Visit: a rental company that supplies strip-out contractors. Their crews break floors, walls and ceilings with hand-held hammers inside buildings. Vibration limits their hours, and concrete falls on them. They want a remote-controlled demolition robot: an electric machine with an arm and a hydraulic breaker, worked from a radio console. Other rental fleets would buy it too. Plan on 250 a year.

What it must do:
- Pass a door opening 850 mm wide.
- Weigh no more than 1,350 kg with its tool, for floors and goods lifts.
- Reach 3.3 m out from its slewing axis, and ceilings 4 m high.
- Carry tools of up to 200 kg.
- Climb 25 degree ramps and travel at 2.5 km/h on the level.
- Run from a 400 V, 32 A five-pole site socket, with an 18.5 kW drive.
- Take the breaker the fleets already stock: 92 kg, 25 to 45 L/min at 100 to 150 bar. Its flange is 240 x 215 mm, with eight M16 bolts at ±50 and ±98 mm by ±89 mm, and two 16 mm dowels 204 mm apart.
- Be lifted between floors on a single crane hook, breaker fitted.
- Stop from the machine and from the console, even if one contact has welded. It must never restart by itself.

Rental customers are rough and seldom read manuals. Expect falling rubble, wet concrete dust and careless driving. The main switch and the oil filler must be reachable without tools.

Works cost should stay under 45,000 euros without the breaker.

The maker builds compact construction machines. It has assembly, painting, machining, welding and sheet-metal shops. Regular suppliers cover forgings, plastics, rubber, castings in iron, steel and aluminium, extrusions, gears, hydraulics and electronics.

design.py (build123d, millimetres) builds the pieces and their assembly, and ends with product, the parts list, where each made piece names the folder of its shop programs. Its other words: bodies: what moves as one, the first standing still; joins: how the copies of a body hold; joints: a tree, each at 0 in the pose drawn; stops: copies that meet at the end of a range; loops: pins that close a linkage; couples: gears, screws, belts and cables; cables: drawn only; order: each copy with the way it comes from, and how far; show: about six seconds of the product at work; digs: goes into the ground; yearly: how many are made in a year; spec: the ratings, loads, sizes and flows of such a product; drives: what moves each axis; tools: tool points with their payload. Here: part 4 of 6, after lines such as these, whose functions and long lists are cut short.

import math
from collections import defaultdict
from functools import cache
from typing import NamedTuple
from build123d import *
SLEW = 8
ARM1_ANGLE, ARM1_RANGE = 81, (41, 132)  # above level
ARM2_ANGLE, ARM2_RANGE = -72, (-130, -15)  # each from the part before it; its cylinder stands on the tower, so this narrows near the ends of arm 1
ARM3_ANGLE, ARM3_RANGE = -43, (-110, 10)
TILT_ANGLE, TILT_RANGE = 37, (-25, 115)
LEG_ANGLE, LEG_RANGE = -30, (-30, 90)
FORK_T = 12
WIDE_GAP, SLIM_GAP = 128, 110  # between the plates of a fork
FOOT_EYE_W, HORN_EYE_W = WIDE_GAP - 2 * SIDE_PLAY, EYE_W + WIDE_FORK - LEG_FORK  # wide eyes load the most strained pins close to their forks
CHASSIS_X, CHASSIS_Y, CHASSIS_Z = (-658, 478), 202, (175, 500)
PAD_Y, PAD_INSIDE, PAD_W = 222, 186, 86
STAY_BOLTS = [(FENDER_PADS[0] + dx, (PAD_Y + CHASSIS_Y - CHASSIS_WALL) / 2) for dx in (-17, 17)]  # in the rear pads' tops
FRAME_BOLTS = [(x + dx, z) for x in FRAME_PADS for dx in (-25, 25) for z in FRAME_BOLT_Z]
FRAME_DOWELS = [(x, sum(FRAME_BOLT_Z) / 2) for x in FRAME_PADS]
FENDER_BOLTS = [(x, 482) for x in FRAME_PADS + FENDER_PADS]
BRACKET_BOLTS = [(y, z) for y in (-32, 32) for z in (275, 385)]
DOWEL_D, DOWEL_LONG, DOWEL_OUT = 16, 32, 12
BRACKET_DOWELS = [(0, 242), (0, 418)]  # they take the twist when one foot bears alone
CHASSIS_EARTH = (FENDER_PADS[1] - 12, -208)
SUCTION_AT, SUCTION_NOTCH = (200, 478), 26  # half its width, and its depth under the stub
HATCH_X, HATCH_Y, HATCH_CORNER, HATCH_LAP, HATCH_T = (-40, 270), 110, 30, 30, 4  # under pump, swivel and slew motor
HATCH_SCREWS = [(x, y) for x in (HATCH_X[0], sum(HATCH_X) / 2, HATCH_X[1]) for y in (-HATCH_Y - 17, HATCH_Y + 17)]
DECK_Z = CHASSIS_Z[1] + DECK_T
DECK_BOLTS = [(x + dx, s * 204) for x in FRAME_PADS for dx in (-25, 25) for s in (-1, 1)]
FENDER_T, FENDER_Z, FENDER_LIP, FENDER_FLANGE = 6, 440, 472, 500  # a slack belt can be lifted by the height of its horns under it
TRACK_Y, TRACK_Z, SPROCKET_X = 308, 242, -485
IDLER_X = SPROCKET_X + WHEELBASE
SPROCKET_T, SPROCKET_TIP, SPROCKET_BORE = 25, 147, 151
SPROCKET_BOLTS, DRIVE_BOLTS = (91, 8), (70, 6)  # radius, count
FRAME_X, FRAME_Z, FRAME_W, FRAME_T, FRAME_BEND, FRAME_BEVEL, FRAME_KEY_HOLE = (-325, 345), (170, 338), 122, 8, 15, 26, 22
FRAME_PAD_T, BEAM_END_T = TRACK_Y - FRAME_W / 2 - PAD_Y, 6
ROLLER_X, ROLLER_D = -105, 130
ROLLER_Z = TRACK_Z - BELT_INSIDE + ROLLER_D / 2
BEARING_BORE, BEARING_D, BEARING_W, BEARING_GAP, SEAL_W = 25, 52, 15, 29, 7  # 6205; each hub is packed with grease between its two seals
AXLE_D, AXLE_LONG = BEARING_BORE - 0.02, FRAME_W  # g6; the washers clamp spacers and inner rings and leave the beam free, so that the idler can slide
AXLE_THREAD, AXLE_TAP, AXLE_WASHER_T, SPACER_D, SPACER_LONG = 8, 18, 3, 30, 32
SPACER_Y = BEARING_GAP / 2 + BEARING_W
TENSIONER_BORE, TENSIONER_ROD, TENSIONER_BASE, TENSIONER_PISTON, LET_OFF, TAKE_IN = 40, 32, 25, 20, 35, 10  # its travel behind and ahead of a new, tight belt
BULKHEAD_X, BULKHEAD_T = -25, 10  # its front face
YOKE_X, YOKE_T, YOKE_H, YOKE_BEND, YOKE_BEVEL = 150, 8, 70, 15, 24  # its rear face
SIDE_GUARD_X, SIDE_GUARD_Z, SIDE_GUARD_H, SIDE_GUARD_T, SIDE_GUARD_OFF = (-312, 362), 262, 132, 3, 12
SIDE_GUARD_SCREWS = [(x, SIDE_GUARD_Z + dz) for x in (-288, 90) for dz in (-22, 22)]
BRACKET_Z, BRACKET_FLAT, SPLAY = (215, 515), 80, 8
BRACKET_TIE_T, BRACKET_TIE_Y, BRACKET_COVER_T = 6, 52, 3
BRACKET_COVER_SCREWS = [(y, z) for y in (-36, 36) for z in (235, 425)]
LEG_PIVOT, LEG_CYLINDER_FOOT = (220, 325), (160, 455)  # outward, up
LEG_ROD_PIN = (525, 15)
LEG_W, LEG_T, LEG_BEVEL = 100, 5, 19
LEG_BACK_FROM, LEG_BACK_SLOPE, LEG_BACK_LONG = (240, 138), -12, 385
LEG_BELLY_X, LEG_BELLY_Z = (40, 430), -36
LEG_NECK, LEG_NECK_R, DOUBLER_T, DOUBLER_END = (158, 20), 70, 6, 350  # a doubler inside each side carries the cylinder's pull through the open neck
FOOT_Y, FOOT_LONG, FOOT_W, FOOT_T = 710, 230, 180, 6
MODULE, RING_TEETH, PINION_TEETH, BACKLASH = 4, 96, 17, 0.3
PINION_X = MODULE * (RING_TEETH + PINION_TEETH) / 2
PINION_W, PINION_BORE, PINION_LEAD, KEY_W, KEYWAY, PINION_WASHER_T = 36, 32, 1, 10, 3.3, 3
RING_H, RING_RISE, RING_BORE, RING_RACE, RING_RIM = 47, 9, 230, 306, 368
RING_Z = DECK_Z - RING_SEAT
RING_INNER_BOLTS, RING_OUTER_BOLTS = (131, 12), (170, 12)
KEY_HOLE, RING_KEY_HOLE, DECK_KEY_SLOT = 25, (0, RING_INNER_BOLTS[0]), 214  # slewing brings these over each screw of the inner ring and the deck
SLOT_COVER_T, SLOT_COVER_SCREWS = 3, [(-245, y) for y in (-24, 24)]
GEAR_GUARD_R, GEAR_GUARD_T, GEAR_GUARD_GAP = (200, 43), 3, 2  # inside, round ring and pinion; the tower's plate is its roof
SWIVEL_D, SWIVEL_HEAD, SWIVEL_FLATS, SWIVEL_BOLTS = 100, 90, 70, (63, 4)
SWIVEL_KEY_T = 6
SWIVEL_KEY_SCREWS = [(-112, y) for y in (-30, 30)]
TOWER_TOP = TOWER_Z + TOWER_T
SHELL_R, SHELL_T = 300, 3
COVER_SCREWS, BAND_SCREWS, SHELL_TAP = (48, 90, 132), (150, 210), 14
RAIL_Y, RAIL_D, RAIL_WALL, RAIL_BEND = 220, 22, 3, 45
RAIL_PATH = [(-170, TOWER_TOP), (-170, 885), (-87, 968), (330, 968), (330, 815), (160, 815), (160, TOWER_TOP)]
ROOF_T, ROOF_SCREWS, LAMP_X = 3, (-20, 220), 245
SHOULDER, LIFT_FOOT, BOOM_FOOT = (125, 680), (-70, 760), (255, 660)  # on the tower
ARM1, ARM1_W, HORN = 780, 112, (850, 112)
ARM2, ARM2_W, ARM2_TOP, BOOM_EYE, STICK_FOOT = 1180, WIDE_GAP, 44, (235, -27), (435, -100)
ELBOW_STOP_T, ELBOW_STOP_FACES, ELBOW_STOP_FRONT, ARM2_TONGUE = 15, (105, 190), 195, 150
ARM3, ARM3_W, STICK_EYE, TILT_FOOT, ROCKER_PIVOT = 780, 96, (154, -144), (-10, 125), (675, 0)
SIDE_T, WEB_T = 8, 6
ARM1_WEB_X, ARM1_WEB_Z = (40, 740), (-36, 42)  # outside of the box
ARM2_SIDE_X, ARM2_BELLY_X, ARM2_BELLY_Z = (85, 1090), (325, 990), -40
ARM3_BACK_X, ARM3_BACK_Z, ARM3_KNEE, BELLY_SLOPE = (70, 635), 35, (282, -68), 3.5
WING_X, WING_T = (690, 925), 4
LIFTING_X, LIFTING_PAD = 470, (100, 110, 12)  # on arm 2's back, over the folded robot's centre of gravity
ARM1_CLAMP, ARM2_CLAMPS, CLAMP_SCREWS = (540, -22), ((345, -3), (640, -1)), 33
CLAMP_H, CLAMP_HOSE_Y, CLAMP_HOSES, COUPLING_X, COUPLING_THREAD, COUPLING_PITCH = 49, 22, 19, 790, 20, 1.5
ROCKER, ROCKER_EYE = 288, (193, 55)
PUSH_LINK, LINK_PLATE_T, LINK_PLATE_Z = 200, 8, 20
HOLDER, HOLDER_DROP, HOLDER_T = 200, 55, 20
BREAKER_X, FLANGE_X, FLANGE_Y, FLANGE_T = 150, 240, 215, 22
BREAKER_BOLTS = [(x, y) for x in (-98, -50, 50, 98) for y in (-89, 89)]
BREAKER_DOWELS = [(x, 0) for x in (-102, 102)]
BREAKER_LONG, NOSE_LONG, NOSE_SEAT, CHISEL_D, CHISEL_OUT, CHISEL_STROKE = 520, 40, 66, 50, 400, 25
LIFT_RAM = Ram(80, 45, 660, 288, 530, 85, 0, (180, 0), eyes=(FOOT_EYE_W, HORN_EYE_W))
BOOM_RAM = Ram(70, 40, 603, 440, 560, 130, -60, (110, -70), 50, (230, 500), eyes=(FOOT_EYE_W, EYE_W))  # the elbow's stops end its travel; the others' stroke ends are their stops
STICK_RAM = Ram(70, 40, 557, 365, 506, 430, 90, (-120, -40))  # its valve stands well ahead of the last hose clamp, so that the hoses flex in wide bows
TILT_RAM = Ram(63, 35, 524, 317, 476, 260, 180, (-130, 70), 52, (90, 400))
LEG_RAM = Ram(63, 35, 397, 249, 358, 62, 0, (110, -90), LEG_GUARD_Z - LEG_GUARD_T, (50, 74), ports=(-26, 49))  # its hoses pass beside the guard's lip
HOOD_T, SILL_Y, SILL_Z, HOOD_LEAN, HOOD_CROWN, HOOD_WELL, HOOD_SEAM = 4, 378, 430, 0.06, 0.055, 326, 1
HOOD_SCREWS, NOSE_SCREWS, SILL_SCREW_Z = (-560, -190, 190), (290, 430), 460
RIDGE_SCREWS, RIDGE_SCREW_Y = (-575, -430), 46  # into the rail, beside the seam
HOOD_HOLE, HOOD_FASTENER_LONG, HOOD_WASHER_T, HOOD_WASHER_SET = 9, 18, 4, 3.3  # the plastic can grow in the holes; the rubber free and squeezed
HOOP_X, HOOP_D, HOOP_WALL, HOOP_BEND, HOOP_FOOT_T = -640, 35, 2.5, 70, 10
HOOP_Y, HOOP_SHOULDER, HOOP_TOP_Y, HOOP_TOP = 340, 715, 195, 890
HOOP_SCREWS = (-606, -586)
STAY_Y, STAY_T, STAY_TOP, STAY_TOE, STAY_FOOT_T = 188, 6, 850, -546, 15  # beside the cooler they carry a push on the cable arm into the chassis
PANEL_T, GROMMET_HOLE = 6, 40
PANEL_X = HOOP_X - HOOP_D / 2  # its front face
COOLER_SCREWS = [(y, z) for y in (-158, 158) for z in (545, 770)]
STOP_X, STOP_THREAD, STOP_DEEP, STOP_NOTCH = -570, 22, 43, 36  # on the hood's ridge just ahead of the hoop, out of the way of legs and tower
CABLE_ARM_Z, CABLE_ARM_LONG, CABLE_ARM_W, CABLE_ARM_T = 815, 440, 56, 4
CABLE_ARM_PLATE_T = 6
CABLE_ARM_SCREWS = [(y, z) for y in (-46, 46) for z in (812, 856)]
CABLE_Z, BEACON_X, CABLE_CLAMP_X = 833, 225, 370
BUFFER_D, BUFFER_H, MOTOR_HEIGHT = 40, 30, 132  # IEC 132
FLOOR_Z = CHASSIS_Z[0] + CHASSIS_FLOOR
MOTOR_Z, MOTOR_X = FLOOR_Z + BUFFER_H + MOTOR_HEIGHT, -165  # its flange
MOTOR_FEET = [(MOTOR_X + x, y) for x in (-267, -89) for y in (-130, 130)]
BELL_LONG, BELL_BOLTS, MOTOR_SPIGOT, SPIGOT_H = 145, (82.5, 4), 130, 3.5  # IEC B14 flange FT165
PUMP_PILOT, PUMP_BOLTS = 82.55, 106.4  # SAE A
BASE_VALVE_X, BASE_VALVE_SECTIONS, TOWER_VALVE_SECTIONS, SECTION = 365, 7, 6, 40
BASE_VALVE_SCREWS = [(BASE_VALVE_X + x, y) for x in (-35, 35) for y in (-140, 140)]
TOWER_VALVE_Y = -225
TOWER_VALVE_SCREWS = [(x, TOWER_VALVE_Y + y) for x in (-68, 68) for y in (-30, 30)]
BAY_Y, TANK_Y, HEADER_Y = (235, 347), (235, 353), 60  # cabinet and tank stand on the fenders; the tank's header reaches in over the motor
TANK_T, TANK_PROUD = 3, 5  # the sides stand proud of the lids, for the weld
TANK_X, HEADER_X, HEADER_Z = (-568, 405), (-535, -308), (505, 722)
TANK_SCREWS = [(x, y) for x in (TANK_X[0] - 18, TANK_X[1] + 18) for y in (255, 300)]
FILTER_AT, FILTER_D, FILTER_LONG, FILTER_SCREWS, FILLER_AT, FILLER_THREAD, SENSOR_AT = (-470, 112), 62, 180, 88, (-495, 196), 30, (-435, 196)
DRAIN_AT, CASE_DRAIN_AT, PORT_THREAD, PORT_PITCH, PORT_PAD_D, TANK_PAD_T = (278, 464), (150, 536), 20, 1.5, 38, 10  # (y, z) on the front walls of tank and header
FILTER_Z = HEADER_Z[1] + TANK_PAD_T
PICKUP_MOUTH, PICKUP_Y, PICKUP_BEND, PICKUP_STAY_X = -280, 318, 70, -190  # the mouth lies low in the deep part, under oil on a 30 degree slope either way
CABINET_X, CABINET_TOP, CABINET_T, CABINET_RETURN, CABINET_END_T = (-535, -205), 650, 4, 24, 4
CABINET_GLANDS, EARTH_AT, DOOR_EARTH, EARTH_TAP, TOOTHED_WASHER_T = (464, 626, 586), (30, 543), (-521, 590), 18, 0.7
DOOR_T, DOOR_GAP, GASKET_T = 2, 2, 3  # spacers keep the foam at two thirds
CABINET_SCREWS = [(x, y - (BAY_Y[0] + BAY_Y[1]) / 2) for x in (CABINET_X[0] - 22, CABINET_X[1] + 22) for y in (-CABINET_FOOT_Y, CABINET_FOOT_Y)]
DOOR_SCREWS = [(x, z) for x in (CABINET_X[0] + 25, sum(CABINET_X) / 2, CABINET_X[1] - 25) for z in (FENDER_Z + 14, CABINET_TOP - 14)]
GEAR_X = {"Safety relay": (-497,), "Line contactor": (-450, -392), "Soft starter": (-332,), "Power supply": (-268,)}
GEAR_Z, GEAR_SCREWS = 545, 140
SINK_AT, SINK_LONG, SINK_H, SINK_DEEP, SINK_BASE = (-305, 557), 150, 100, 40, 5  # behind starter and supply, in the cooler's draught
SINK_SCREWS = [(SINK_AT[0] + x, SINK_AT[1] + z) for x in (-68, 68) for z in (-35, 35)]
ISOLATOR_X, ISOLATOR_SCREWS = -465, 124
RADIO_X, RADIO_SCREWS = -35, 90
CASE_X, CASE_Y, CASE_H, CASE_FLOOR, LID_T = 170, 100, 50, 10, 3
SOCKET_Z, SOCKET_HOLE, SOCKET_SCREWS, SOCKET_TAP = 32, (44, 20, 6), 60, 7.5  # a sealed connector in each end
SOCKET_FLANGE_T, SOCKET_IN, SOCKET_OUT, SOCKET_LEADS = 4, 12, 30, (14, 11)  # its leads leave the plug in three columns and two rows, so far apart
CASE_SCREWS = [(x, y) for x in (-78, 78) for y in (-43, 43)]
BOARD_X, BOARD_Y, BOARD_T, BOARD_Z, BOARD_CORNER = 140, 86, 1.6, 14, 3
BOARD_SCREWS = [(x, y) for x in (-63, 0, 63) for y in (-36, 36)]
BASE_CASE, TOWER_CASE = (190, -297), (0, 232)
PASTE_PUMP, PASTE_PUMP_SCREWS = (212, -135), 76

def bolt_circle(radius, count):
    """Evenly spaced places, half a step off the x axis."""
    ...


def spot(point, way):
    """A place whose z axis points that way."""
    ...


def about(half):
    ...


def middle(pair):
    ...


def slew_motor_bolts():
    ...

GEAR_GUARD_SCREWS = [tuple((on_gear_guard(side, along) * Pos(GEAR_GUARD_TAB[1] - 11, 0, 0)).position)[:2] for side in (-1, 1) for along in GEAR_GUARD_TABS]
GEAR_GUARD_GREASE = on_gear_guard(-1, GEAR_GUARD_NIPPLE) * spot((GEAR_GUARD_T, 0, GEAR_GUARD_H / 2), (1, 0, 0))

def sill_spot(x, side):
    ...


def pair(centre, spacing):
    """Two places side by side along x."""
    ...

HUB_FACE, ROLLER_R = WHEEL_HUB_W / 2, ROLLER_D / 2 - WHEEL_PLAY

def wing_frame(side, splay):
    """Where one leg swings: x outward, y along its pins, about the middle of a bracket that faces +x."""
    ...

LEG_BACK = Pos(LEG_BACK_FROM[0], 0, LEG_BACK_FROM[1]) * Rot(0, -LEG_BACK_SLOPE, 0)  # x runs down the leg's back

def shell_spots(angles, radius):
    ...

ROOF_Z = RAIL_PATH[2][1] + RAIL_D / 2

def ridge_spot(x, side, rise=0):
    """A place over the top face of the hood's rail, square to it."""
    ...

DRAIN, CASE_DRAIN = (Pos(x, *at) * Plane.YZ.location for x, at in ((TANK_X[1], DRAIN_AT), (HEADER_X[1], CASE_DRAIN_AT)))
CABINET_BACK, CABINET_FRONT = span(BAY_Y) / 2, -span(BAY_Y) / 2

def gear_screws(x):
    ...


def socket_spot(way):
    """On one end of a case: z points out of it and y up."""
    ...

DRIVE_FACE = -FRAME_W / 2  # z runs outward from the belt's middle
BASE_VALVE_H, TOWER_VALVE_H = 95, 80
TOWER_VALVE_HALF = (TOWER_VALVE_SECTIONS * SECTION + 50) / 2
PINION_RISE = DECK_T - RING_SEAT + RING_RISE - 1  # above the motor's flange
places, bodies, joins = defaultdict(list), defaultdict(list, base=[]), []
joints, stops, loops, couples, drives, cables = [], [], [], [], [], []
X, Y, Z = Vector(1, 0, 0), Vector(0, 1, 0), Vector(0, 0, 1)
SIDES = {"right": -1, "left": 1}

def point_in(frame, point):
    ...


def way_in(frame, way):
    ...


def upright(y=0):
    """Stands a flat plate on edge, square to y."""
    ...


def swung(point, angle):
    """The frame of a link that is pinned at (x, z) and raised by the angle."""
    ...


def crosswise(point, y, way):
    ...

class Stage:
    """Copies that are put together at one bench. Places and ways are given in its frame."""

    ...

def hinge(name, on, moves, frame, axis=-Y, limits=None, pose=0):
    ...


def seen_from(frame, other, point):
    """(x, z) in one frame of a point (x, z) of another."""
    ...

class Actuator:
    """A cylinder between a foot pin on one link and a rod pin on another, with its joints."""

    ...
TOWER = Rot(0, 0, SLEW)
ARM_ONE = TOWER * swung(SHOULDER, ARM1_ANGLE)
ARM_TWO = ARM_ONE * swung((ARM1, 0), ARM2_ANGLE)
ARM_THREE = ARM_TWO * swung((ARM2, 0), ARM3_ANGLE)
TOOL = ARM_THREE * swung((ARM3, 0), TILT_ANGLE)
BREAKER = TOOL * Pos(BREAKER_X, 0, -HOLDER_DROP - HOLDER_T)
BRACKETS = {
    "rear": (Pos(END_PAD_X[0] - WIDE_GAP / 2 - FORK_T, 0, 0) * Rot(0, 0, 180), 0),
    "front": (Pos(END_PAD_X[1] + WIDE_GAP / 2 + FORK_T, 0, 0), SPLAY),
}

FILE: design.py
def tilt_linkage():
    """The frames of rocker and push link, which close the four-bar with the tool holder."""
    across = Vector(seen_from(ARM_THREE, TOOL, (HOLDER, 0))) - Vector(ROCKER_PIVOT)
    opening = math.acos((ROCKER**2 + across.length**2 - PUSH_LINK**2) / (2 * ROCKER * across.length))
    rocker = ARM_THREE * swung(ROCKER_PIVOT, math.degrees(math.atan2(across.Y, across.X) + opening))
    x, z = seen_from(rocker, TOOL, (HOLDER, 0))
    return rocker, rocker * swung((ROCKER, 0), math.degrees(math.atan2(z, x - ROCKER)))


ROCKERS, LINK = tilt_linkage()
robot = Stage("robot", "base")
rams = {}


def fit_power_unit():
    robot.put("Chassis")
    robot.put_all("Rubber mount", [(x, y, FLOOR_Z) for x, y in MOTOR_FEET], 340)
    robot.put("Base valve block", Pos(BASE_VALVE_X, 0, FLOOR_Z), Z, 340)
    robot.put_all("Mounting screw", [spot((x, y, CHASSIS_Z[0]), -Z) for x, y in MOTOR_FEET + BASE_VALVE_SCREWS])
    unit = Stage("power unit", "base", Pos(MOTOR_X, 0, MOTOR_Z))
    turning, along, flange = unit.within(unit.frame, "motor shaft"), Rot(0, 90, 0), Pos(BELL_LONG, 0, 0)
    motor = [unit.copy("Electric motor", Location()), turning.copy("Motor rotor", Location())]
    unit.step(motor)
    coupling = turning.put("Shaft coupling", Location(), X, 70, press=motor[1:])
    unit.put("Bell housing", along, X, 150)
    unit.put_all("Flange screw", [along * Pos(x, y, 13) for x, y in bolt_circle(*BELL_BOLTS)])
    unit.step([unit.copy("Piston pump", flange), shaft := turning.copy("Pump shaft", flange)], X, 60)
    joins.append([shaft, coupling, "press"])
    unit.put_all("Flange screw", [spot((BELL_LONG + 12, y, 0), X) for y in about(PUMP_BOLTS / 2)])
    robot.take(unit, Z, 320)
    robot.put_all("Mounting screw", [(x, y, MOTOR_Z - MOTOR_HEIGHT + 10) for x, y in MOTOR_FEET])
    hinge("pump", "base", turning.body, unit.frame, X)
    drives.append({"joint": "pump", "by": motor, "rated": 61, "peak": 150, "speed": 2900 * 6})


def fit_wheel(stage, name, piece, point):
    """An idler or roller with its bearings and seals, built aside."""
    bench = Stage(name, name, stage.frame)
    still, tread = bench.within(stage.frame, stage.body), bench.put(piece, crosswise(point, 0, 1))
    for side in (-1, 1):
        seat = crosswise(point, side * BEARING_GAP / 2, side)
        rings = [bench.copy("Bearing outer ring", seat), still.copy("Bearing inner ring", seat)]
        bench.step(rings, side * Y, 30)
        joins.append([rings[0], tread, "press"])
        bench.put("Wheel seal", crosswise(point, side * (HUB_FACE - SEAL_W), side), side * Y, 15, press=[tread])
        if side < 0:
            still.put("Bearing spacer", seat * Pos(0, 0, -BEARING_GAP), Y, 60)
    hinge(name, stage.body, name, stage.frame * swung(point, 0), Y)
    return bench, tread


def fit_axle(stage, point):
    stage.put("Wheel axle", crosswise(point, -AXLE_LONG / 2, 1), Y, AXLE_LONG + 10)
    stage.put_all("Wheel spacer", [crosswise(point, side * SPACER_Y, side) for side in (-1, 1)], 40)
    stage.put_all("Axle washer", [crosswise(point, side * (SPACER_Y + SPACER_LONG), side) for side in (-1, 1)], 10)
    stage.put_all("Axle screw", [crosswise(point, side * (SPACER_Y + SPACER_LONG + AXLE_WASHER_T), side) for side in (-1, 1)])


def drive_axis(side):
    """In a track's frame: z points outward and y up."""
    return Plane((SPROCKET_X, 0, TRACK_Z), x_dir=-side * X, z_dir=side * Y).location


def fit_track(name, side):
    frame, out = Pos(0, side * TRACK_Y, 0), side * Y
    wall = -side * FRAME_W / 2
    bench = Stage(f"{name} track frame", "base", frame)
    beam = bench.put(f"{name.title()} track beam")
    bench.put("Bulkhead", Plane((BULKHEAD_X - BULKHEAD_T / 2, 0, TRACK_Z), x_dir=Y, z_dir=X).location, -Z, 190, weld=[beam])
    bench.put("Beam end", Plane.YZ.offset(FRAME_X[0] - BEAM_END_T).location, -X, 30, weld=[beam])
    for piece, (x, z) in (("Drive plate", (SPROCKET_X, TRACK_Z)), ("Frame pad", FRAME_DOWELS[1])):
        bench.put(piece, Pos(x, 0, z) * upright(wall - side * FRAME_PAD_T / 2), -out, 40, weld=[beam])
    axis = drive_axis(side)
    sprocket = bench.within(frame, f"{name} sprocket")
    drive = [bench.copy("Track motor", axis), sprocket.copy("Track hub", axis)]
    bench.step(drive, out, 200)
    bench.put_all("Drive screw", [axis * spot((x, y, DRIVE_FACE - FRAME_PAD_T), -Z) for x, y in bolt_circle(*DRIVE_BOLTS)])
    teeth = sprocket.put("Sprocket", axis, out, 110)
    sprocket.put_all("Sprocket screw", [axis * Pos(x, y, SPROCKET_T / 2) for x, y in bolt_circle(*SPROCKET_BOLTS)])
    idler_at, roller_at = (IDLER_X, TRACK_Z), (ROLLER_X, ROLLER_Z)
    wheel_bench, roller = fit_wheel(bench, f"{name} roller", "Roller", roller_at)
    bench.take(wheel_bench, -Z, 120)
    fit_axle(bench, roller_at)
    here = robot.within(frame)
    for point in FRAME_DOWELS:
        robot.put("Dowel", crosswise(point, side * (PAD_Y + DOWEL_OUT - DOWEL_LONG), side), out, 40, press=["Chassis-1"])
    here.take(bench, out, 120)
    here.put_all("Track frame screw", [spot((x, wall + side * FRAME_T, z), out) for x, z in FRAME_BOLTS], 140)

    slide, ram_frame = Stage(f"{name} idler unit", f"{name} yoke", frame), Plane((BULKHEAD_X, 0, TRACK_Z), x_dir=Z, z_dir=X).location
    slide.put("Idler yoke", Pos(YOKE_X, 0, TRACK_Z))
    tensioner = [slide.within(frame, "base").copy("Track tensioner", ram_frame), slide.copy("Tensioner rod", ram_frame)]
    slide.step(tensioner, -X, 40)
    slide.put_all("Tensioner bolt", [spot((YOKE_X + YOKE_T, 0, TRACK_Z), X)])
    joints.append({"name": f"{name} tensioner", "type": "slide", "on": "base", "moves": slide.body, "at": point_in(frame, (YOKE_X, 0, TRACK_Z)), "axis": list(X),
                   "range": [-LET_OFF, 0], "holds_by": "load"})  # oil pushes it forward until the belt is tight
    wheel_bench, idler = fit_wheel(slide, f"{name} idler", "Idler", idler_at)
    slide.take(wheel_bench, X, 200)
    fit_axle(slide, idler_at)
    here.take(slide, X, 400)
    here.thread_in("Tensioner bolt", [spot((BULKHEAD_X - BULKHEAD_T, 0, TRACK_Z), -X)], -160 * X, -200 * Z)
    belt = here.copy("Track belt", Location())
    robot.steps.append({"put": [belt], "in_place": "wound"})
    here.put_all("Guard spacer", [crosswise(point, -wall, side) for point in SIDE_GUARD_SCREWS], 30)
    face = -wall + side * SIDE_GUARD_OFF
    here.put("Side guard", Plane((0, face, SIDE_GUARD_Z), x_dir=X, z_dir=out).location, out, 60)
    here.put_all("Side guard screw", [crosswise(point, face, side) for point in SIDE_GUARD_SCREWS])

    hinge(f"{name} track", "base", sprocket.body, frame * swung((SPROCKET_X, TRACK_Z), 0), Y)
    for follower, tread in (("idler", idler), ("roller", roller)):
        couples.append({"follows": f"{name} {follower}", "drive": f"{name} track", "between": [tread, teeth], "belt": belt})
    drives.append({"joint": f"{name} track", "by": drive, "rated": 500, "peak": 625, "speed": 345, "brake": True})  # 3 km/h


def fit_leg(bracket, plates, name, frame, outward):
    leg_frame = frame * swung(LEG_PIVOT, LEG_ANGLE)
    hinge(name, "base", name, leg_frame, limits=LEG_RANGE, pose=LEG_ANGLE)
    ram = rams[name] = Actuator(name, "Leg", LEG_RAM, "base", frame, LEG_CYLINDER_FOOT, name, leg_frame, LEG_ROD_PIN)
    bench = Stage(name, name, leg_frame)
    leg = bench.put("Leg")
    doublers = [bench.put("Leg doubler", upright(y), -Z, 110, weld=[leg]) for y in about(LEG_W / 2 - LEG_T - DOUBLER_T / 2)]
    hub = bench.hub("Leg hub", (0, 0), -120, [leg, *doublers])
    for side in (-1, 1):
        bench.boss("Leg boss", LEG_ROD_PIN, side, leg)
    bench.put("Leg belly", swung((LEG_BELLY_X[0], LEG_BELLY_Z), 0), -Z, 80, weld=[leg])
    bench.put("Leg end", LEG_BACK * Plane((LEG_BACK_LONG, 0, 0), x_dir=Y, z_dir=X).location, X, 30, weld=[leg])
    bench.within(frame).put("Foot", Pos(FOOT_Y, 0, 0), -Z, 40, weld=[leg])
    bench.bush(hub)
    ram.put(bench, -400 * X, 200 * Z)
    bench.pin("Leg pin", LEG_ROD_PIN, "Leg boss")
    here = bracket.within(frame)
    here.take(bench, X, 200)
    here.through_pin(LEG_PIVOT, outward, plates)
    here.through_pin(LEG_CYLINDER_FOOT, outward, 2 * ["Bracket boss"])
    ram.guard(bracket, "Leg guard")
    ram.drive(name, 70, 28)


def fit_outriggers(end):
    frame, splay = BRACKETS[end]
    bench = Stage(f"{end} outriggers", "base", frame)
    half = WIDE_GAP / 2
    back = bench.put(f"{end.title()} bracket back")
    ties = [bench.put("Bracket tie", Pos(-half - FORK_T / 2, 0, z + s * BRACKET_TIE_T / 2), s * Z, 30, weld=[back]) for z, s in zip(BRACKET_Z, (-1, 1))]
    face = bench.put(f"{end.title()} bracket face", Location(), X, 40, weld=ties)
    wings = {side: frame * wing_frame(side, splay) for side in (-1, 1)}
    for side, wing in wings.items():
        for way, plate in zip((-1, 1), [face, back][::side]):
            bench.within(wing).boss("Bracket boss", LEG_CYLINDER_FOOT, way, plate)
    for name, side in SIDES.items():
        wing_side = side if end == "front" else -side
        fit_leg(bench, [f"{end.title()} bracket {plate}" for plate in ("back", "face")], f"{end} {name} leg", wings[wing_side], -wing_side)
    here = robot.within(frame)
    for y, z in BRACKET_DOWELS:
        here.put("Dowel", spot((-half - DOWEL_LONG, y, z), X), X, 40, press=["Chassis-1"])
    here.take(bench, X, 80)
    here.put_all("Bracket screw", [spot((-half, y, z), X) for y, z in BRACKET_BOLTS], 190)
    here.put("Bracket cover", Plane.YZ.offset(half + FORK_T).location, X, 30)
    here.put_all("Guard screw", [spot((half + FORK_T + BRACKET_COVER_T, y, z), X) for y, z in BRACKET_COVER_SCREWS])


def fit_module(stage, frame, name):
    """A control module: valve driver board in its case, screwed down through the lid, which lies on flange sealant."""
    bench = Stage(name, stage.body, stage.frame * frame)
    bench.put("Module case")
    bench.put_all("Board spacer", [(x, y, CASE_FLOOR) for x, y in BOARD_SCREWS], 50)
    bench.put("Valve board", Pos(0, 0, BOARD_Z), Z, 50)
    bench.put_all("Board screw", [(x, y, BOARD_Z + BOARD_T) for x, y in BOARD_SCREWS], 50)
    bench.put_all("Module connector", [socket_spot(way) for way in (-1, 1)], 20)
    bench.put_all("Socket screw", [socket_spot(way) * Pos(x, 0, SOCKET_FLANGE_T) for way in (-1, 1) for x in about(SOCKET_SCREWS / 2)], 40)
    stage.take(bench, Z, 100)
    stage.put("Module lid", frame * Pos(0, 0, CASE_H), Z, 30)
    stage.put_all("Case screw", [frame * Pos(x, y, CASE_H + LID_T) for x, y in CASE_SCREWS])


CABINET, BASE_MODULE = Pos(0, -middle(BAY_Y), 0), Pos(*BASE_CASE, FENDER_Z) * Rot(0, 0, 180)


def earth_stud(stage, screw, place, wall):
    """A screw through a wall, with a toothed washer under its head and another under its nut."""
    back = place * spot((0, 0, -wall), -Z)
    for piece, face in ((screw, place), ("Lock nut", back)):
        stage.put_all("Toothed washer", [face], 18)
        stage.put_all(piece, [face * Pos(0, 0, TOOTHED_WASHER_T)], 24)


def fit_cabinet():
    bench = Stage("cabinet", "base", CABINET)
    box = bench.put("Cabinet shell")
    for x, way in zip(CABINET_X, (-1, 1)):
        bench.put("Cabinet end", Pos(x, 0, 0) * Rot(0, 0, 90 - 90 * way), way * X, 30, weld=[box])
    for x, way in zip(CABINET_X, (-1, 1)):
        *entries, last = (spot((x + way * CABINET_END_T, 0, z), way * X) for z in CABINET_GLANDS)
        bench.put_all("Cable gland", entries, 20)
        bench.put_all("Cable gland" if way > 0 else "Vent plug", [last], 20)
        earth_stud(bench, "Earth screw", spot((x, way * EARTH_AT[0], EARTH_AT[1]), -way * X), CABINET_END_T)
    wall = CABINET_BACK - CABINET_T
    for piece, xs in GEAR_X.items():
        for x in xs:
            bench.put(piece, Pos(x, 0, GEAR_Z) * upright(wall), -Y, 130)
            bench.put_all("Gear screw", [crosswise(point, wall - 3, -1) for point in gear_screws(x)], 130)
    bench.put("Main switch", Pos(ISOLATOR_X, 0, CABINET_TOP), Z, 30)
    bench.put_all("Gear screw", [(x, y, CABINET_TOP + 3) for x, y in pair((ISOLATOR_X, 0), ISOLATOR_SCREWS)])
    bench.put("Heat sink", Plane((SINK_AT[0], CABINET_BACK, SINK_AT[1]), x_dir=X, z_dir=Y).location, Y, 20)  # on heat-conducting paste
    bench.put_all("Door screw", [crosswise(point, CABINET_BACK + SINK_BASE, 1) for point in SINK_SCREWS], 50)
    robot.take(bench, Z, 120)
    robot.put_all("Foot screw", [(x, y, FENDER_Z + CABINET_END_T) for x, y in CABINET_SCREWS])
    robot.put_all("Toothed washer", [(*CHASSIS_EARTH, CHASSIS_Z[1])], 10)
    robot.put_all("Earth screw", [(*CHASSIS_EARTH, CHASSIS_Z[1] + TOOTHED_WASHER_T)])
    robot.put("Radio receiver", Pos(RADIO_X, -middle(BAY_Y), FENDER_Z), Z, 100)
    robot.put_all("Small cover screw", [(x, y, FENDER_Z + 4) for x, y in pair((RADIO_X, -middle(BAY_Y)), RADIO_SCREWS)])
    fit_module(robot, BASE_MODULE, "base module")


def shut_cabinet():
    """The door goes on when everything is wired."""
    here, door, face = robot.within(CABINET), Stage("cabinet door", "base", CABINET), CABINET_FRONT - DOOR_GAP
    door.put("Door gasket", upright(face), Y, 10, glue=[door.put("Cabinet door", upright(face))])
    earth_stud(door, "Cover screw", crosswise(DOOR_EARTH, face - DOOR_T, -1), DOOR_T)
    here.put_all("Door spacer", [crosswise(point, CABINET_FRONT, -1) for point in DOOR_SCREWS], 10)
    here.steps.append({"group": door.name, "steps": door.steps})
    here.lead_in(["@" + door.name], -11 * Y, 40 * Z, -100 * Y)
    here.put_all("Door screw", [crosswise(point, face - DOOR_T, -1) for point in DOOR_SCREWS])


def fit_tank():
    bench = Stage("tank", "base")
    pan = bench.put("Tank pan")
    lid = bench.put("Tank lid", Location(), Z, 280, weld=[pan])
    wall = Stage("tank side", "base")
    side = wall.put("Tank side", upright(TANK_Y[0] + TANK_T))
    stay = wall.put("Pickup stay", Plane((PICKUP_STAY_X, PICKUP_Y, SUCTION_AT[1]), x_dir=Y, z_dir=X).location, Y, 40, weld=[side])
    wall.put("Suction stub", Pos(0, 0, SUCTION_AT[1]), Y, 50, weld=[side, stay])
    bench.take(wall, -Y, 120)
    joins.extend([side, other, "weld"] for other in (pan, lid))
    floor = bench.put("Header pan", Location(), -Y, 40, weld=[side])
    top = bench.put("Header lid", Location(), Z, 240, weld=[floor, side])
    bench.put("Filter pad", Pos(0, 0, HEADER_Z[1]), Z, 30, weld=[top])
    for place, wall, fitting in ((DRAIN, lid, "Drain valve"), (CASE_DRAIN, top, "Drain elbow")):
        bench.put("Port pad", place, X, 30, weld=[wall])
        bench.put_all(fitting, [place * Pos(0, 0, TANK_PAD_T)], 20)
    bench.put("Return filter", Pos(*FILTER_AT, FILTER_Z), Z, FILTER_LONG + 20)
    bench.put_all("Flange cap screw", [(x, y, FILTER_Z + 6) for x, y in pair(FILTER_AT, FILTER_SCREWS)])
    bench.put_all("Filler breather", [(*FILLER_AT, FILTER_Z)], 140)
    bench.put_all("Level sensor", [(*SENSOR_AT, FILTER_Z)], 170)
    robot.take(bench, Z, 120)
    robot.put_all("Foot screw", [(x, y, FENDER_Z + TANK_T) for x, y in TANK_SCREWS])


PANEL = Plane.YZ.offset(PANEL_X).location  # z runs forward from the panel's front face
CABLE_ARM = Pos(PANEL_X - PANEL_T - CABLE_ARM_PLATE_T, 0, CABLE_ARM_Z) * Rot(0, 0, 180)
PLUG = spot((-1112, -108, 718), (0.6, -0.55, -0.58))
STOP_PLACE = ridge_spot(STOP_X, 0)


def fit_rear_frame():
    bench = Stage("rear frame", "base")
    hoop = bench.put("Hoop", Plane.YZ.offset(HOOP_X).location)
    for y in about(HOOP_Y):
        bench.put("Hoop foot", Pos(0, y, FENDER_Z), -Z, 30, weld=[hoop])
    panel = bench.put("Rear panel", PANEL * Pos(0, 0, -PANEL_T), -X, 30, weld=[hoop])
    for side in (-1, 1):
        foot = bench.put("Stay foot", Pos(0, side * STAY_BOLTS[0][1], CHASSIS_Z[1] + STAY_FOOT_T / 2) * Rot(90 - 90 * side, 0, 0), X, 40, weld=[panel])
        bench.put("Frame stay", upright(side * STAY_Y), X, 130, weld=[panel, foot])
    bench.put("Hood rail", Location(), X, 60, weld=[panel])
    bench.put("Oil cooler", PANEL, X, 60)
    bench.put_all("Cooler screw", [PANEL * spot((y, z, -PANEL_T), -Z) for y, z in COOLER_SCREWS])
    bench.put_all("Stop button", [STOP_PLACE], 30)
    bench.put("Stop contacts", STOP_PLACE, -Plane(STOP_PLACE).z_dir, 14)
    arm = Stage("cable arm", "base", CABLE_ARM)
    trough = arm.put("Cable arm")
    arm.within(PANEL).put("Cable arm plate", Pos(0, 0, -PANEL_T - CABLE_ARM_PLATE_T), Z, 30, weld=[trough])
    arm.put("Warning lamp", Pos(BEACON_X, 0, 0) * Rot(180, 0, 0), -Z, 30)
    arm.put_all("Small cover screw", [(x, y, CABLE_ARM_T) for x, y in pair((BEACON_X, 0), 70)], 70)
    arm.put("Cable saddle", Pos(CABLE_CLAMP_X, 0, CABLE_ARM_T), Z, 70)
    arm.put_all("Saddle screw", [(CABLE_CLAMP_X, y, CABLE_ARM_T + 26) for y in about(15)], 70)
    bench.take(arm, -X, 40)
    bench.put_all("Cover screw", [PANEL * spot((y, z, -PANEL_T - CABLE_ARM_PLATE_T), -Z) for y, z in CABLE_ARM_SCREWS])
    bench.put("Grommet", PANEL * Pos(0, CABLE_Z), X, 20, press=[panel])
    robot.take(bench, Z, 200)
    robot.put_all("Deck screw", [(x, side * y, CHASSIS_Z[1] + STAY_FOOT_T) for x, y in STAY_BOLTS for side in (-1, 1)])
    robot.put_all("Hoop screw", [(x, y, FENDER_Z + HOOP_FOOT_T) for x in HOOP_SCREWS for y in about(HOOP_Y)])
    robot.step([robot.copy("Mains plug", PLUG), robot.copy("Mains coupler", PLUG)], -X, 200)


def fit_slew():
    bench = Stage("slew deck", "base")
    bench.put("Slew deck", Pos(0, 0, CHASSIS_Z[1]))
    seat, turning = Pos(PINION_X, 0, CHASSIS_Z[1]), bench.within(Location(), "slew pinion")
    mesh = seat * Rot(0, 0, 180 + 180 / PINION_TEETH - SLEW * RING_TEETH / PINION_TEETH)
    motor = [bench.copy("Slew motor", seat), turning.copy("Slew motor shaft", mesh)]
    bench.step(motor, -Z, 90)
    bench.put_all("Slew motor screw", [spot((x, y, CHASSIS_Z[1] - 14), -Z) for x, y in slew_motor_bolts()])
    pinion = turning.put("Slew pinion", mesh * Pos(0, 0, PINION_RISE), Z, 60)
    turning.put_all("Pinion washer", [mesh * Pos(0, 0, PINION_RISE + PINION_W)], 20)
    turning.put_all("Pinion bolt", [mesh * Pos(0, 0, PINION_RISE + PINION_W + PINION_WASHER_T)])
    deck, upper = Pos(0, 0, DECK_Z), bench.within(TOWER, "tower")
    bench.step([bench.copy("Swivel housing", deck), upper.copy("Swivel spindle", deck)], Z, 130)
    bench.put_all("Mounting screw", [(x, y, DECK_Z + 10) for x, y in bolt_circle(*SWIVEL_BOLTS)])
    bench.step([bench.copy("Slew ring inner", Pos(0, 0, RING_Z)), gear := upper.copy("Slew ring gear", Pos(0, 0, RING_Z))], Z, 190)
    bench.put_all("Ring screw", [(x, y, RING_Z + RING_H - 13) for x, y in bolt_circle(*RING_INNER_BOLTS)], 70)
    robot.take(bench, Z, 200)
    robot.put_all("Deck screw", [(x, y, DECK_Z) for x, y in DECK_BOLTS])
    robot.put("Gear guard", deck, Z, 190)
    robot.put_all("Flange cap screw", [(x, y, DECK_Z + GEAR_GUARD_T) for x, y in GEAR_GUARD_SCREWS], 60)
    robot.put_all("Grease nipple", [deck * GEAR_GUARD_GREASE], 20)
    hinge("slew", "base", "tower", deck, Z)
    hinge("slew pinion", "base", "slew pinion", seat, Z)
    couples.append({"follows": "slew pinion", "drive": "slew", "ratio": -RING_TEETH / PINION_TEETH, "between": [pinion, gear]})
    drives.append({"joint": "slew", "by": motor, "rated": 2000, "peak": 2500, "speed": 36, "brake": True})  # the disc brake holds 2,500 N m at the ring
    robot.put("Belly plate", Pos(0, 0, CHASSIS_Z[0] - HATCH_T), -Z, 30)
    robot.put_all("Guard screw", [spot((x, y, CHASSIS_Z[0] - HATCH_T), -Z) for x, y in HATCH_SCREWS])


TOWER_VALVE = Plane((0, TOWER_VALVE_Y - TOWER_VALVE_H / 2, TOWER_TOP + TOWER_VALVE_HALF), x_dir=-X, z_dir=Y).location

def fit_tower():
    bench = Stage("tower", "tower", TOWER)
    plate = bench.put("Tower plate")
    for side in (-1, 1):
        bench.put("Tower cheek", upright(side * (WIDE_GAP + FORK_T) / 2), Z, 60, weld=[plate])
        bench.put("Tower rail", upright(side * RAIL_Y), Z, 60, weld=[plate])
    bench.put("Tower band", Location(), -X, 60)
    bench.put_all("Cover screw", shell_spots(BAND_SCREWS, SHELL_R))
    here = robot.within(TOWER, "tower")
    here.take(bench, Z, 160)
    here.put_all("Deck screw", [(x, y, TOWER_TOP) for x, y in bolt_circle(*RING_OUTER_BOLTS)])
    here.thread_in("Swivel key", [Pos(0, 0, TOWER_TOP)], 20 * Z, -130 * X, 450 * Z)
    here.put_all("Mounting screw", [(x, y, TOWER_TOP + SWIVEL_KEY_T) for x, y in SWIVEL_KEY_SCREWS], 450)
    here.put("Hole plug", Pos(*RING_KEY_HOLE, TOWER_TOP), Z, 20, press=[plate])
    here.put("Slot cover", Pos(0, 0, TOWER_TOP), Z, 300)
    here.put_all("Flange cap screw", [(x, y, TOWER_TOP + SLOT_COVER_T) for x, y in SLOT_COVER_SCREWS])
    return here


def dress_tower(here):
    here.put("Tower valve block", TOWER_VALVE, -Y, 200)
    here.put_all("Mounting screw", [(x, y, TOWER_TOP + 8) for x, y in TOWER_VALVE_SCREWS])
    fit_module(here, Pos(*TOWER_CASE, TOWER_TOP), "tower module")
    here.put("Paste pump", Pos(*PASTE_PUMP, TOWER_TOP), Z, 300)
    here.put_all("Mounting screw", [(x, y, TOWER_TOP + 8) for x, y in pair(PASTE_PUMP, PASTE_PUMP_SCREWS)])
    for name, side in SIDES.items():
        here.put(f"{name.title()} roof", Location(), Z, 100)
        here.put_all("Rail screw", [(x, side * RAIL_Y, ROOF_Z + ROOF_T) for x in ROOF_SCREWS])
        here.thread_in("Lock nut", [spot((x, side * RAIL_Y, ROOF_Z - RAIL_D), -Z) for x in ROOF_SCREWS], -12 * Z, side * 300 * Y)
        here.thread_in(f"{name.title()} tower cover", [Location()], side * 40 * Y, 130 * Z, side * 300 * Y)
        here.put_all("Cover screw", shell_spots([side * angle for angle in COVER_SCREWS], SHELL_R))
        foot = Pos(LAMP_X, side * RAIL_Y, RAIL_PATH[4][1] + RAIL_D / 2)
        here.lead_in(lamp := [here.copy("Work lamp", foot), here.copy("Lamp lens", foot)], 10 * Z, side * 120 * Y)
        joins.append([*lamp, "glue"])
        here.put_all("Rail screw", [foot * spot((0, 0, -RAIL_D), -Z)])


def clamp_frame(centre, side, width):
    return Plane((centre[0], side * width / 2, centre[1]), x_dir=X, z_dir=side * Y).location


def coupling_spot(side):
    return spot((COUPLING_X + SIDE_T, side * (ARM2_W / 2 + CLAMP_HOSE_Y), 0), X)


def fit_clamps(bench, centres, width):
    for centre in centres:
        for side in (-1, 1):
            frame = clamp_frame(centre, side, width)
            bench.put("Hose clamp", frame, side * Y, 30)
            bench.put_all("Clamp screw", [frame * Pos(0, y, CLAMP_H) for y in about(CLAMP_SCREWS)])


def box_girder(bench, side_plate, width, webs, hubs, bosses):
    """Two side plates welded to webs, hubs and bosses; gives the plates and the hubs."""
    plates = [bench.put(side_plate, upright((width - SIDE_T) / 2))]
    inner = [bench.put(piece, place, -Y, 40, weld=plates) for piece, place in webs]
    plates.insert(0, bench.put(side_plate, upright((SIDE_T - width) / 2), -Y, 40, weld=inner))
    welded = [bench.hub(*each, plates) for each in hubs]
    for kind, point, *eye_w in bosses:
        for side, plate in zip((-1, 1), plates):
            bench.boss(kind, point, side, plate, *eye_w)
    return plates, welded


def fit_arm(tower):
    hinge("arm 1", "tower", "arm 1", ARM_ONE, limits=ARM1_RANGE, pose=ARM1_ANGLE)
    hinge("arm 2", "arm 1", "arm 2", ARM_TWO, limits=ARM2_RANGE, pose=ARM2_ANGLE)
    hinge("arm 3", "arm 2", "arm 3", ARM_THREE, limits=ARM3_RANGE, pose=ARM3_ANGLE)
    hinge("tool tilt", "arm 3", "tool", TOOL, limits=TILT_RANGE, pose=TILT_ANGLE)
    hinge("rocker", "arm 3", "rocker", ROCKERS)
    hinge("push link", "rocker", "push link", LINK)
    loops.append({"between": ["push link", "tool"], "at": point_in(TOOL, (HOLDER, 0, 0)), "axis": way_in(TOOL, Y)})
    lift = rams["lift"] = Actuator("lift", "Lift", LIFT_RAM, "tower", TOWER, LIFT_FOOT, "arm 1", ARM_ONE, HORN)
    boom = rams["boom"] = Actuator("boom", "Boom", BOOM_RAM, "tower", TOWER, BOOM_FOOT, "arm 2", ARM_TWO, BOOM_EYE, flip=True)
    stick = rams["stick"] = Actuator("stick", "Stick", STICK_RAM, "arm 2", ARM_TWO, STICK_FOOT, "arm 3", ARM_THREE, STICK_EYE)
    tilt = rams["tilt"] = Actuator("tilt", "Tilt", TILT_RAM, "arm 3", ARM_THREE, TILT_FOOT, "rocker", ROCKERS, ROCKER_EYE)

    one = Stage("arm 1", "arm 1", ARM_ONE)
    webs = [("Arm one web", swung((middle(ARM1_WEB_X), middle(ARM1_WEB_Z)), turn)) for turn in (0, 180)]
    sides, hubs = box_girder(one, "Arm one side", ARM1_W, webs, [("Wide hub", (0, 0), 150), ("Wide hub", (ARM1, 0), 20)], [("Horn boss", HORN, HORN_EYE_W)])
    joins.append(["Arm one web-2", "Arm one web-1", "weld"])
    one.bush(*hubs)
    fit_clamps(one, [ARM1_CLAMP], ARM1_W)
    tower.take(one, Z, 200)
    tower.pin("Wide pin", SHOULDER, "Tower cheek")
    lift.put(robot, 150 * Z, 800 * X)
    tower.pin("Wide pin", LIFT_FOOT, "Tower cheek")
    robot.within(ARM_ONE, "arm 1").pin("Wide pin", HORN, "Horn boss")
    boom.put(robot, 900 * X)
    tower.pin("Wide pin", BOOM_FOOT, "Tower cheek")
    boom.guard(robot, "Boom guard")

    two = Stage("arm 2", "arm 2", ARM_TWO)
    webs = [("Arm two back", swung((ARM2_SIDE_X[0], ARM2_TOP + WEB_T / 2), 0)), ("Arm two belly", Location())]
    plates, _ = box_girder(two, "Arm two side", ARM2_W, webs, [], [("Wide boss", BOOM_EYE), ("Wide boss", STICK_FOOT)])
    joins.append(["Arm two belly-1", "Arm two back-1", "weld"])
    for side, plate in zip((-1, 1), plates):
        out, fork = side * Y, upright(side * (ARM2_W + FORK_T) / 2)
        wedge = two.put("Elbow stop", upright(side * (ARM2_W / 2 - SIDE_T - ELBOW_STOP_T / 2)), -X, 160, weld=[plate, "Arm two back-1"])
        two.put("Elbow fork", fork, out, 30, weld=[plate])
        two.put("Wrist fork", Pos(ARM2, 0, 0) * fork, out, 30, weld=[plate])
        two.put("Coupling bracket", Plane((COUPLING_X, side * ARM2_W / 2, 0), x_dir=out, z_dir=X).location, out, 60, weld=[plate])
        two.put("Hose wing", Pos(middle(WING_X), side * ARM2_W / 2, ARM2_TOP - 8) * Rot(0, 0, 90 - 90 * side), out, 60, weld=[plate])
    stops.extend({"joint": "arm 2", "at": limit - ARM2_ANGLE, "between": [wedge, sides[1]]} for limit in ARM2_RANGE)
    back = Pos(LIFTING_X, 0, ARM2_TOP + WEB_T)
    pad = two.put("Lifting pad", back, Z, 30, weld=["Arm two back-1"])
    two.put("Lifting ring", back * Pos(0, 0, LIFTING_PAD[2]), Z, 40, weld=[pad])
    two.thread_in("Tool coupling", [coupling_spot(side) for side in (-1, 1)], 20 * X, -250 * Z)
    fit_clamps(two, ARM2_CLAMPS, ARM2_W)
    stick.put(two, -150 * Z)
    two.pin("Wide pin", STICK_FOOT, "Wide boss")
    robot.take(two, Z, 250)
    for point, fork in (((0, 0), "Elbow fork"), (BOOM_EYE, "Wide boss")):
        robot.within(ARM_TWO, "arm 2").pin("Wide pin", point, fork)

    three = Stage("arm 3", "arm 3", ARM_THREE)
    webs = [("Arm three back", swung((ARM3_BACK_X[0], ARM3_BACK_Z), 0)), ("Arm three belly", Location())]
    hubs = [("Wide hub", (0, 0), 170), ("Slim hub", ROCKER_PIVOT, -90), ("Slim hub", (ARM3, 0), 0)]
    _, hubs = box_girder(three, "Arm three side", ARM3_W, webs, hubs, [("Slim boss", STICK_EYE), ("Slim boss", TILT_FOOT)])
    three.bush(*hubs)
    tilt.put(three, 150 * Z)
    three.pin("Slim pin", TILT_FOOT, "Slim boss")
    tilt.guard(three, "Tilt guard")
    robot.within(ARM_TWO).take(three, X, 300)
    robot.within(ARM_TWO, "arm 2").pin("Wide pin", (ARM2, 0), "Wrist fork")
    robot.within(ARM_THREE, "arm 3").pin("Slim pin", STICK_EYE, "Slim boss")

    rocker, fork_y = robot.within(ROCKERS, "rocker"), (SLIM_GAP + FORK_T) / 2
    for name, side in SIDES.items():
        bench = Stage(f"{name} rocker", "rocker", ROCKERS)
        bench.boss("Slim boss", ROCKER_EYE, side, bench.put("Rocker", upright(side * fork_y)))
        rocker.take(bench, side * Y, 80)
    rocker.pin("Slim pin", (0, 0), "Rocker")
    rocker.pin("Slim pin", ROCKER_EYE, "Slim boss")
    holder = Stage("tool holder", "tool", TOOL)
    plate = holder.within(BREAKER).put("Holder plate")
    for side in (-1, 1):
        holder.put("Holder ear", upright(side * fork_y), Z, 40, weld=[plate])
    for x, y in BREAKER_DOWELS:
        holder.within(BREAKER).put("Dowel", Pos(x, y, -DOWEL_OUT), -Z, 40, press=[plate])
    tool = robot.within(TOOL, "tool")
    tool.take(holder, -Z, 150)
    tool.pin("Slim pin", (0, 0), "Holder ear")
    link = Stage("push link", "push link", LINK)
    hubs = [link.hub("Slim hub", (0, 0), 100, [])]
    faces = [link.put("Link plate", Pos(0, 0, z), X, 40, weld=[hubs[0][0]]) for z in about(LINK_PLATE_Z)]
    hubs.append(link.hub("Slim hub", (PUSH_LINK, 0), 80, faces))
    link.bush(*hubs)
    robot.within(LINK).take(link, Z, 150)
    rocker.pin("Slim pin", (ROCKER, 0), "Rocker")
    tool.pin("Slim pin", (HOLDER, 0), "Holder ear")

    hammer = robot.within(BREAKER, "tool")
    parts = [hammer.copy("Breaker body", Location()), hammer.copy("Breaker nose", Location()), robot.within(BREAKER, "chisel").copy("Chisel", Location())]
    hammer.lead_in(parts, -20 * Z, 300 * X)
    joins.append([parts[1], parts[0], "press"])
    hammer.put_all("Breaker bolt", [spot((x, y, -FLANGE_T), -Z) for x, y in BREAKER_BOLTS])
    joints.append({"name": "blow", "type": "slide", "on": "tool", "moves": "chisel", "at": point_in(BREAKER, (0, 0, -BREAKER_LONG)), "axis": way_in(BREAKER, Z),
                   "range": [0, CHISEL_STROKE], "holds_by": "load"})  # the work pushes the chisel in, the piston drives it out
    lift.drive("arm 1", 193, 25, pulling=True)
    boom.drive("arm 2", 208, 25, **{"with": "arm 1"})
    stick.drive("arm 3", 177, 35)
    tilt.drive("tool tilt", 133, 50, pulling=True)
    return plate


def fit_fenders():
    for name, side in SIDES.items():
        robot.put(f"{name.title()} fender", Location(), side * Y, 60)
        robot.put_all("Fender screw", [crosswise(point, side * (PAD_Y + FENDER_T), side) for point in FENDER_BOLTS])


def fit_hood():
    """It comes off without a tool, for the main switch and the filler."""
    ridge = [(x, side) for side in (-1, 1) for x in RIDGE_SCREWS]
    joins.extend([pad, "Hood rail-1", "glue"] for pad in robot.put_all("Hood pad", [ridge_spot(*each) for each in ridge], 10))
    for name, side in SIDES.items():
        robot.put(f"{name.title()} hood", Location(), side * Y, 450)
    robot.thread_in("Nose cover", [Location()], 110 * Z, 400 * X)
    spots = [sill_spot(x, side) for side in (-1, 1) for x in HOOD_SCREWS + NOSE_SCREWS] + [ridge_spot(*each, HOOD_WASHER_SET + HOOD_T) for each in ridge]
    robot.put_all("Hood washer", spots, 10)
    robot.put_all("Hood fastener", [place * Pos(0, 0, HOOD_WASHER_SET) for place in spots], HOOD_FASTENER_LONG + 8)


fit_power_unit()
for side_name, side_sign in SIDES.items():
    fit_track(side_name, side_sign)
fit_fenders()
fit_cabinet()
fit_tank()
fit_rear_frame()
for bracket_end in BRACKETS:
    fit_outriggers(bracket_end)
fit_slew()
on_tower = fit_tower()
holder_plate = fit_arm(on_tower)
dress_tower(on_tower)
shut_cabinet()
fit_hood()


# ================================================================ hoses and wires
# 400 V, 32 A: plug -> reversing main switch with fuses -> two contactors in series -> soft starter -> motor (18.5 kW), on 6 mm2 cores.
#   On the wrong phase order the starter stays locked and the console says so; the main switch's other position then swaps two phases.
# Earth: plug -> the cabinet's rear stud -> door and front stud -> chassis, motor and power supply, all by wire. The site gives the 30 mA earth-leakage trip.
# 24 V, 12 A: power supply -> base module (J1, 12 A) -> slip ring (15 A) -> tower module (J1), on 2.5 mm2 with the CAN pair and the enable core beside it; 10 A flow at most.
# Stop: J6 (2 A fuse) feeds radio and safety relay. The relay's two channels run through the radio's stop relays and the stop button. Its contacts feed
#   both contactor coils (0.2 A each) and the enable core, without which both boards cut the 24 V to all valve coils; the base module reports the stop to the console.
#   It stays open when the button is released. Only a new press of the console's start key closes it, and only if both mirror contacts, in the coils' leads, show the
#   contactors open. When stopped, holding valves and the brakes of tracks and slew keep the pose.
# Motor: the base module's J8 (0.5 A fuse) gives the soft starter its 24 V and its run signal, and reads its ready contact, which opens on overload or a phase fault.
#   The run signal drops on the console's word, on low oil level, on hot oil, when the ready contact opens, and with the enable core.
# Coils, 0.6 A each: J2 and J3 (5 A fuses) each reach one wiring rail with both coils of up to four valves. A valve's two coils lie on neighbouring pins and share a shunt;
#   they are never on together, so a shunt reads one coil and a plug carries 2.4 A at most.
# Base module: J2 -> right track, both right legs and slew; J3 -> both left legs, left track and dump valve;
#   J4 (5 A) -> fan (2.5 A) and warning lamp; J5 (0.1 A) <- oil level, oil temperature and pump pressure (4 to 20 mA, the last in the J3 harness) and the filter's switch.
# Tower module: J2 -> the capped section, lift, boom and tilt; J3 -> breaker, stick and paste pump (0.5 A, on a shunt of its own);
#   J4 -> two work lamps (0.75 A each); J5 <- tool pressure (in the J3 harness).
# Every lead of a module ends in one of its two sealed plugs, so that the module is changed unopened.
# Oil, 52 L/min up to 180 bar, from where the pump's torque limiter turns it back to 38 L/min at 250 bar: tank -> pump -> base valve block -> swivel -> tower valve block, and back through cooler and filter; the pump's case drains to the tank.
#   The tank is filled to 18 L with all rods out; they give back 2.8 L and heat 1 L, which leaves 2 L of air. On a slope the cap's valve keeps the oil in.
#   The breaker's section is set to 45 L/min and 150 bar, the tower's first section is capped, and the tensioners are fed with pilot pressure through check valves.
FRAMES = {"base": Location(), "tower": TOWER, "arm 1": ARM_ONE, "arm 2": ARM_TWO, "arm 3": ARM_THREE, "tool": BREAKER}
WAYS = {  # points along each way, in the frame of the link that carries them
    "suction": [],
    "case drain": [(-45, 100, 400), (-165, 150, 425)],
    "pressure": [(140, -130, 360), (205, -170, 380), (305, -170, 369)],
    "pressure to swivel": [(225, -85, 435)],
    "return from swivel": [(140, -25, 460), (355, -115, 390)],
    "return to cooler": [(361, -154, 352), (45, -165, 435), (-285, -160, 500)],
    "return to filter": [(-533, -133, 753), (-485, -32, 762)],
    "sensing to pump": [],
    "sensing from swivel": [],
    "slew A": [],
    "right track A": [(320, -110, 395), (60, -155, 390), (-380, -170, 400), (-480, -180, 360)],
    "rear right leg A": [(306, -62, 348), (145, -85, 315), (-265, -85, 460), (-470, -90, 500), (-649, -19, 497), (-760, -10, 425)],
    "front right leg A": [(382, -10, 504), (458, -8, 512), (522, -42, 458)],
    "left track A": [(-306, 165, 360)],
    "rear left leg A": [(-335, 115, 440), (-552, 27, 476), (-667, -2, 477), (-711, 37, 452)],
    "front left leg A": [(360, 50, 420), (501, 17, 464), (592, 25, 435)],
    "slew B": [(345, 10, 375)],
    "right track B": [(341, -74, 368), (95, -65, 290), (-85, -120, 310)],
    "rear right leg B": [(308, -88, 368), (125, -100, 400), (-580, -55, 475), (-665, -15, 475), (-709, -45, 456)],
    "front right leg B": [(390, -20, 390), (410, -10, 445), (460, -10, 470), (590, -24, 454)],
    "left track B": [(333, 162, 379), (-65, 141, 389), (-469, 167, 358)],
    "rear left leg B": [(265, 130, 375), (-60, 95, 440), (-455, 60, 480), (-686, -2, 489), (-775, 10, 430)],
    "front left leg B": [(395, 5, 460), (475, 8, 486), (528, 52, 458)],
    "right tensioner": [],
    "left tensioner": [],
    "tower pressure": [(20, -100, 640)],
    "tower return": [(-20, -100, 640)],
    "tower sensing": [(90, -170, 635)],
    "lift A": [(-43, -75, 678), (-103, 1, 691)],
    "boom A": [(50, -115, 740), (120, -105, 750), (210, -175, 760), (300, -160, 760)],
    "stick A": [(65, -80, 840), (210, -75, 790), (350, -80, 860), (350, -80, 1010)],
    "stick A end": [(691, -93, -26), (758, -141, -73), (824, -132, -136)],
    "tilt A": [(-10, -110, 789), (-222, -90, 790), (-215, 90, 810), (160, 90, 980)],
    "tilt A along": [(800, 100, -30), (1090, 100, -30)],
    "tilt A end": [(60, 105, 15), (220, 125, 85)],
    "lift B": [(-37, -130, 700), (-125, -86, 722), (-141, -53, 749)],
    "boom B": [(30, -95, 760), (150, -150, 810), (240, -170, 810), (320, -140, 790)],
    "stick B": [(40, -75, 860), (187, -90, 820), (300, -140, 850), (280, -150, 1010)],
    "stick B end": [(741, -120, 0), (849, -131, -135)],
    "tilt B": [(-230, -20, 790), (-160, 120, 880), (20, 90, 995)],
    "tilt B along": [(800, 120, 10), (1090, 120, -30)],
    "tilt B end": [(60, 150, 20), (210, 125, 100)],
    "right tool": [(70, -80, 800), (240, -90, 755), (340, -110, 850), (270, -80, 1040)],
    "right loop at arm 2": [(1180, -120, -10)],
    "right loop at arm 3": [(250, -160, 130), (600, -220, 240)],
    "right loop at tool": [(60, -195, 235)],
    "left tool": [(-45, -115, 815), (-245, -40, 815), (-235, 80, 875), (205, 80, 1115)],
    "left loop at arm 2": [(1180, 120, -10)],
    "left loop at arm 3": [(238, 128, 132), (590, 170, 215)],
    "left loop at tool": [(60, 210, 235)],
    "paste": [(98, -145, 700), (205, -130, 815), (315, -120, 885), (290, -140, 1050)],
    "paste loop at arm 2": [(895, -120, -10), (1155, -140, -40)],
    "paste loop at arm 3": [(290, -135, 5), (470, -165, -170)],
    "paste loop at tool": [(-320, -125, -105)],
    "plug": [(-1152, -77, 768), (-1153, -46, 809), (-1123, -17, 834)],
    "mains": [(-880, -10, 830), (-648, -5, 834), (-595, -60, 825), (-580, -110, 810), (-588, -170, 780), (-636, -259, 671)],
    "motor": [(-118, -265, 490), (-126, -208, 538), (-244, -134, 528)],
    "L1 in": [],
    "L1 switched": [],
    "L1 link": [(-436, -298, 468)],
    "L1 to starter": [(-380, -305, 625)],
    "L1 out": [(-337, -301, 473)],
    "L2 in": [(-490, -290, 630)],
    "L2 switched": [],
    "L2 link": [(-421, -292, 469)],
    "L2 to starter": [(-360, -295, 625)],
    "L2 out": [(-322, -297, 474)],
    "L3 in": [],
    "L3 switched": [],
    "L3 link": [(-403, -286, 468)],
    "L3 to starter": [(-341, -303, 625)],
    "L3 out": [(-274, -284, 457)],
    "earth 1": [(-504, -312, 596)],
    "earth 0": [(-230, -286, 482)],
    "earth link": [(-450, -320, 490), (-235, -320, 495), (-222, -303, 510)],
    "door earth": [(-515, -325, 550)],
    "chassis earth": [(-130, -240, 500), (-100, -240, 500), (60, -229, 505), (320, -210, 500)],
    "supply earth": [(-236, -284, 631)],
    "supply feed 1": [(-388, -296, 633), (-293, -299, 613)],
    "supply feed 2": [(-393, -288, 632), (-275, -297, 614)],
    "24 V": [(-11, -301, 528)],
    "plus in cabinet": [(-245, -310, 465), (-230, -325, 585)],
    "plus in case": [(221, -274, 475), (157, -265, 475)],
    "minus in cabinet": [(-225, -320, 460), (-231, -298, 592)],
    "minus in case": [(200, -285, 480)],
    "slip ring in case": [(188, -281, 483), (160, -290, 485)],
    "slip ring": [(43, -230, 545), (185, -186, 499)],
    "radio in case": [(180, -285, 464)],
    "radio": [],
    "enable in cabinet": [(-485, -296, 606), (-290, -325, 610)],
    "enable in case": [],
    "radio relays": [(-105, -275, 515), (-145, -280, 590)],
    "radio relays in cabinet": [(-375, -260, 625), (-489, -290, 609)],
    "stop": [(-570, -72, 795), (-580, -190, 750), (-610, -300, 635), (-620, -300, 540)],
    "stop in cabinet": [],
    "coil 1": [(-487, -301, 457), (-465, -279, 451)],
    "base coils 1 in case": [],
    "base coils 1": [(350, -250, 505), (334, -188, 500), (310, -150, 420)],
    "tower coils 1 in case": [],
    "tower coils 1": [(-160, 140, 630), (-150, 10, 640), (-135, -80, 650), (20, -140, 660)],
    "coil 2": [(-485, -280, 465), (-461, -264, 459)],
    "base coils 2 in case": [(224, -305, 468)],
    "base coils 2": [(352, -255, 496), (350, -183, 510), (310, 1, 390)],
    "tower coils 2 in case": [(-27, 240, 615)],
    "tower coils 2": [(-150, 100, 640), (-140, -75, 660), (-70, -100, 670), (20, -120, 680), (40, -140, 720)],
    "level in case": [(183, -302, 479)],
    "level": [(340, -270, 530), (130, -260, 560), (-220, -110, 560), (-295, 80, 560), (-285, 140, 672), (-381, 234, 732)],
    "starter in case": [],
    "starter": [(20, -320, 480), (-40, -332, 520), (-110, -310, 560)],
    "starter supply": [(-240, -280, 620), (-280, -270, 630), (-310, -261, 630)],
    "starter run and ready": [(-240, -270, 620), (-270, -265, 630), (-290, -260, 630)],
    "filter in case": [(152, -285, 461)],
    "filter": [(-5, -275, 495), (-162, -216, 540), (-245, -155, 540), (-360, -35, 680), (-430, 40, 765)],
    "fan in case": [(137, -285, 470)],
    "fan": [(10, -240, 515), (-222, -166, 541), (-425, -70, 610)],
    "warning lamp in case": [(165, -276, 468)],
    "warning lamp": [(332, -260, 510), (-20, -260, 540), (-300, -150, 580), (-580, -28, 800), (-860, 5, 840)],
    "tower supply in case": [(30, 220, 620)],
    "tower supply": [(150, 188, 635), (90, 120, 655), (70, 100, 660)],
    "paste pump in case": [],
    "paste pump": [(142, 200, 640), (50, 90, 650), (40, 30, 665), (50, -80, 655), (120, -85, 630)],
    "right lamp in case": [(50, 210, 612)],
    "right lamp": [(140, 195, 620), (70, 125, 665), (37, -60, 680), (100, -150, 740), (190, -175, 800)],
    "left lamp in case": [],
    "left lamp": [(163, 195, 660), (190, 190, 720)],
}
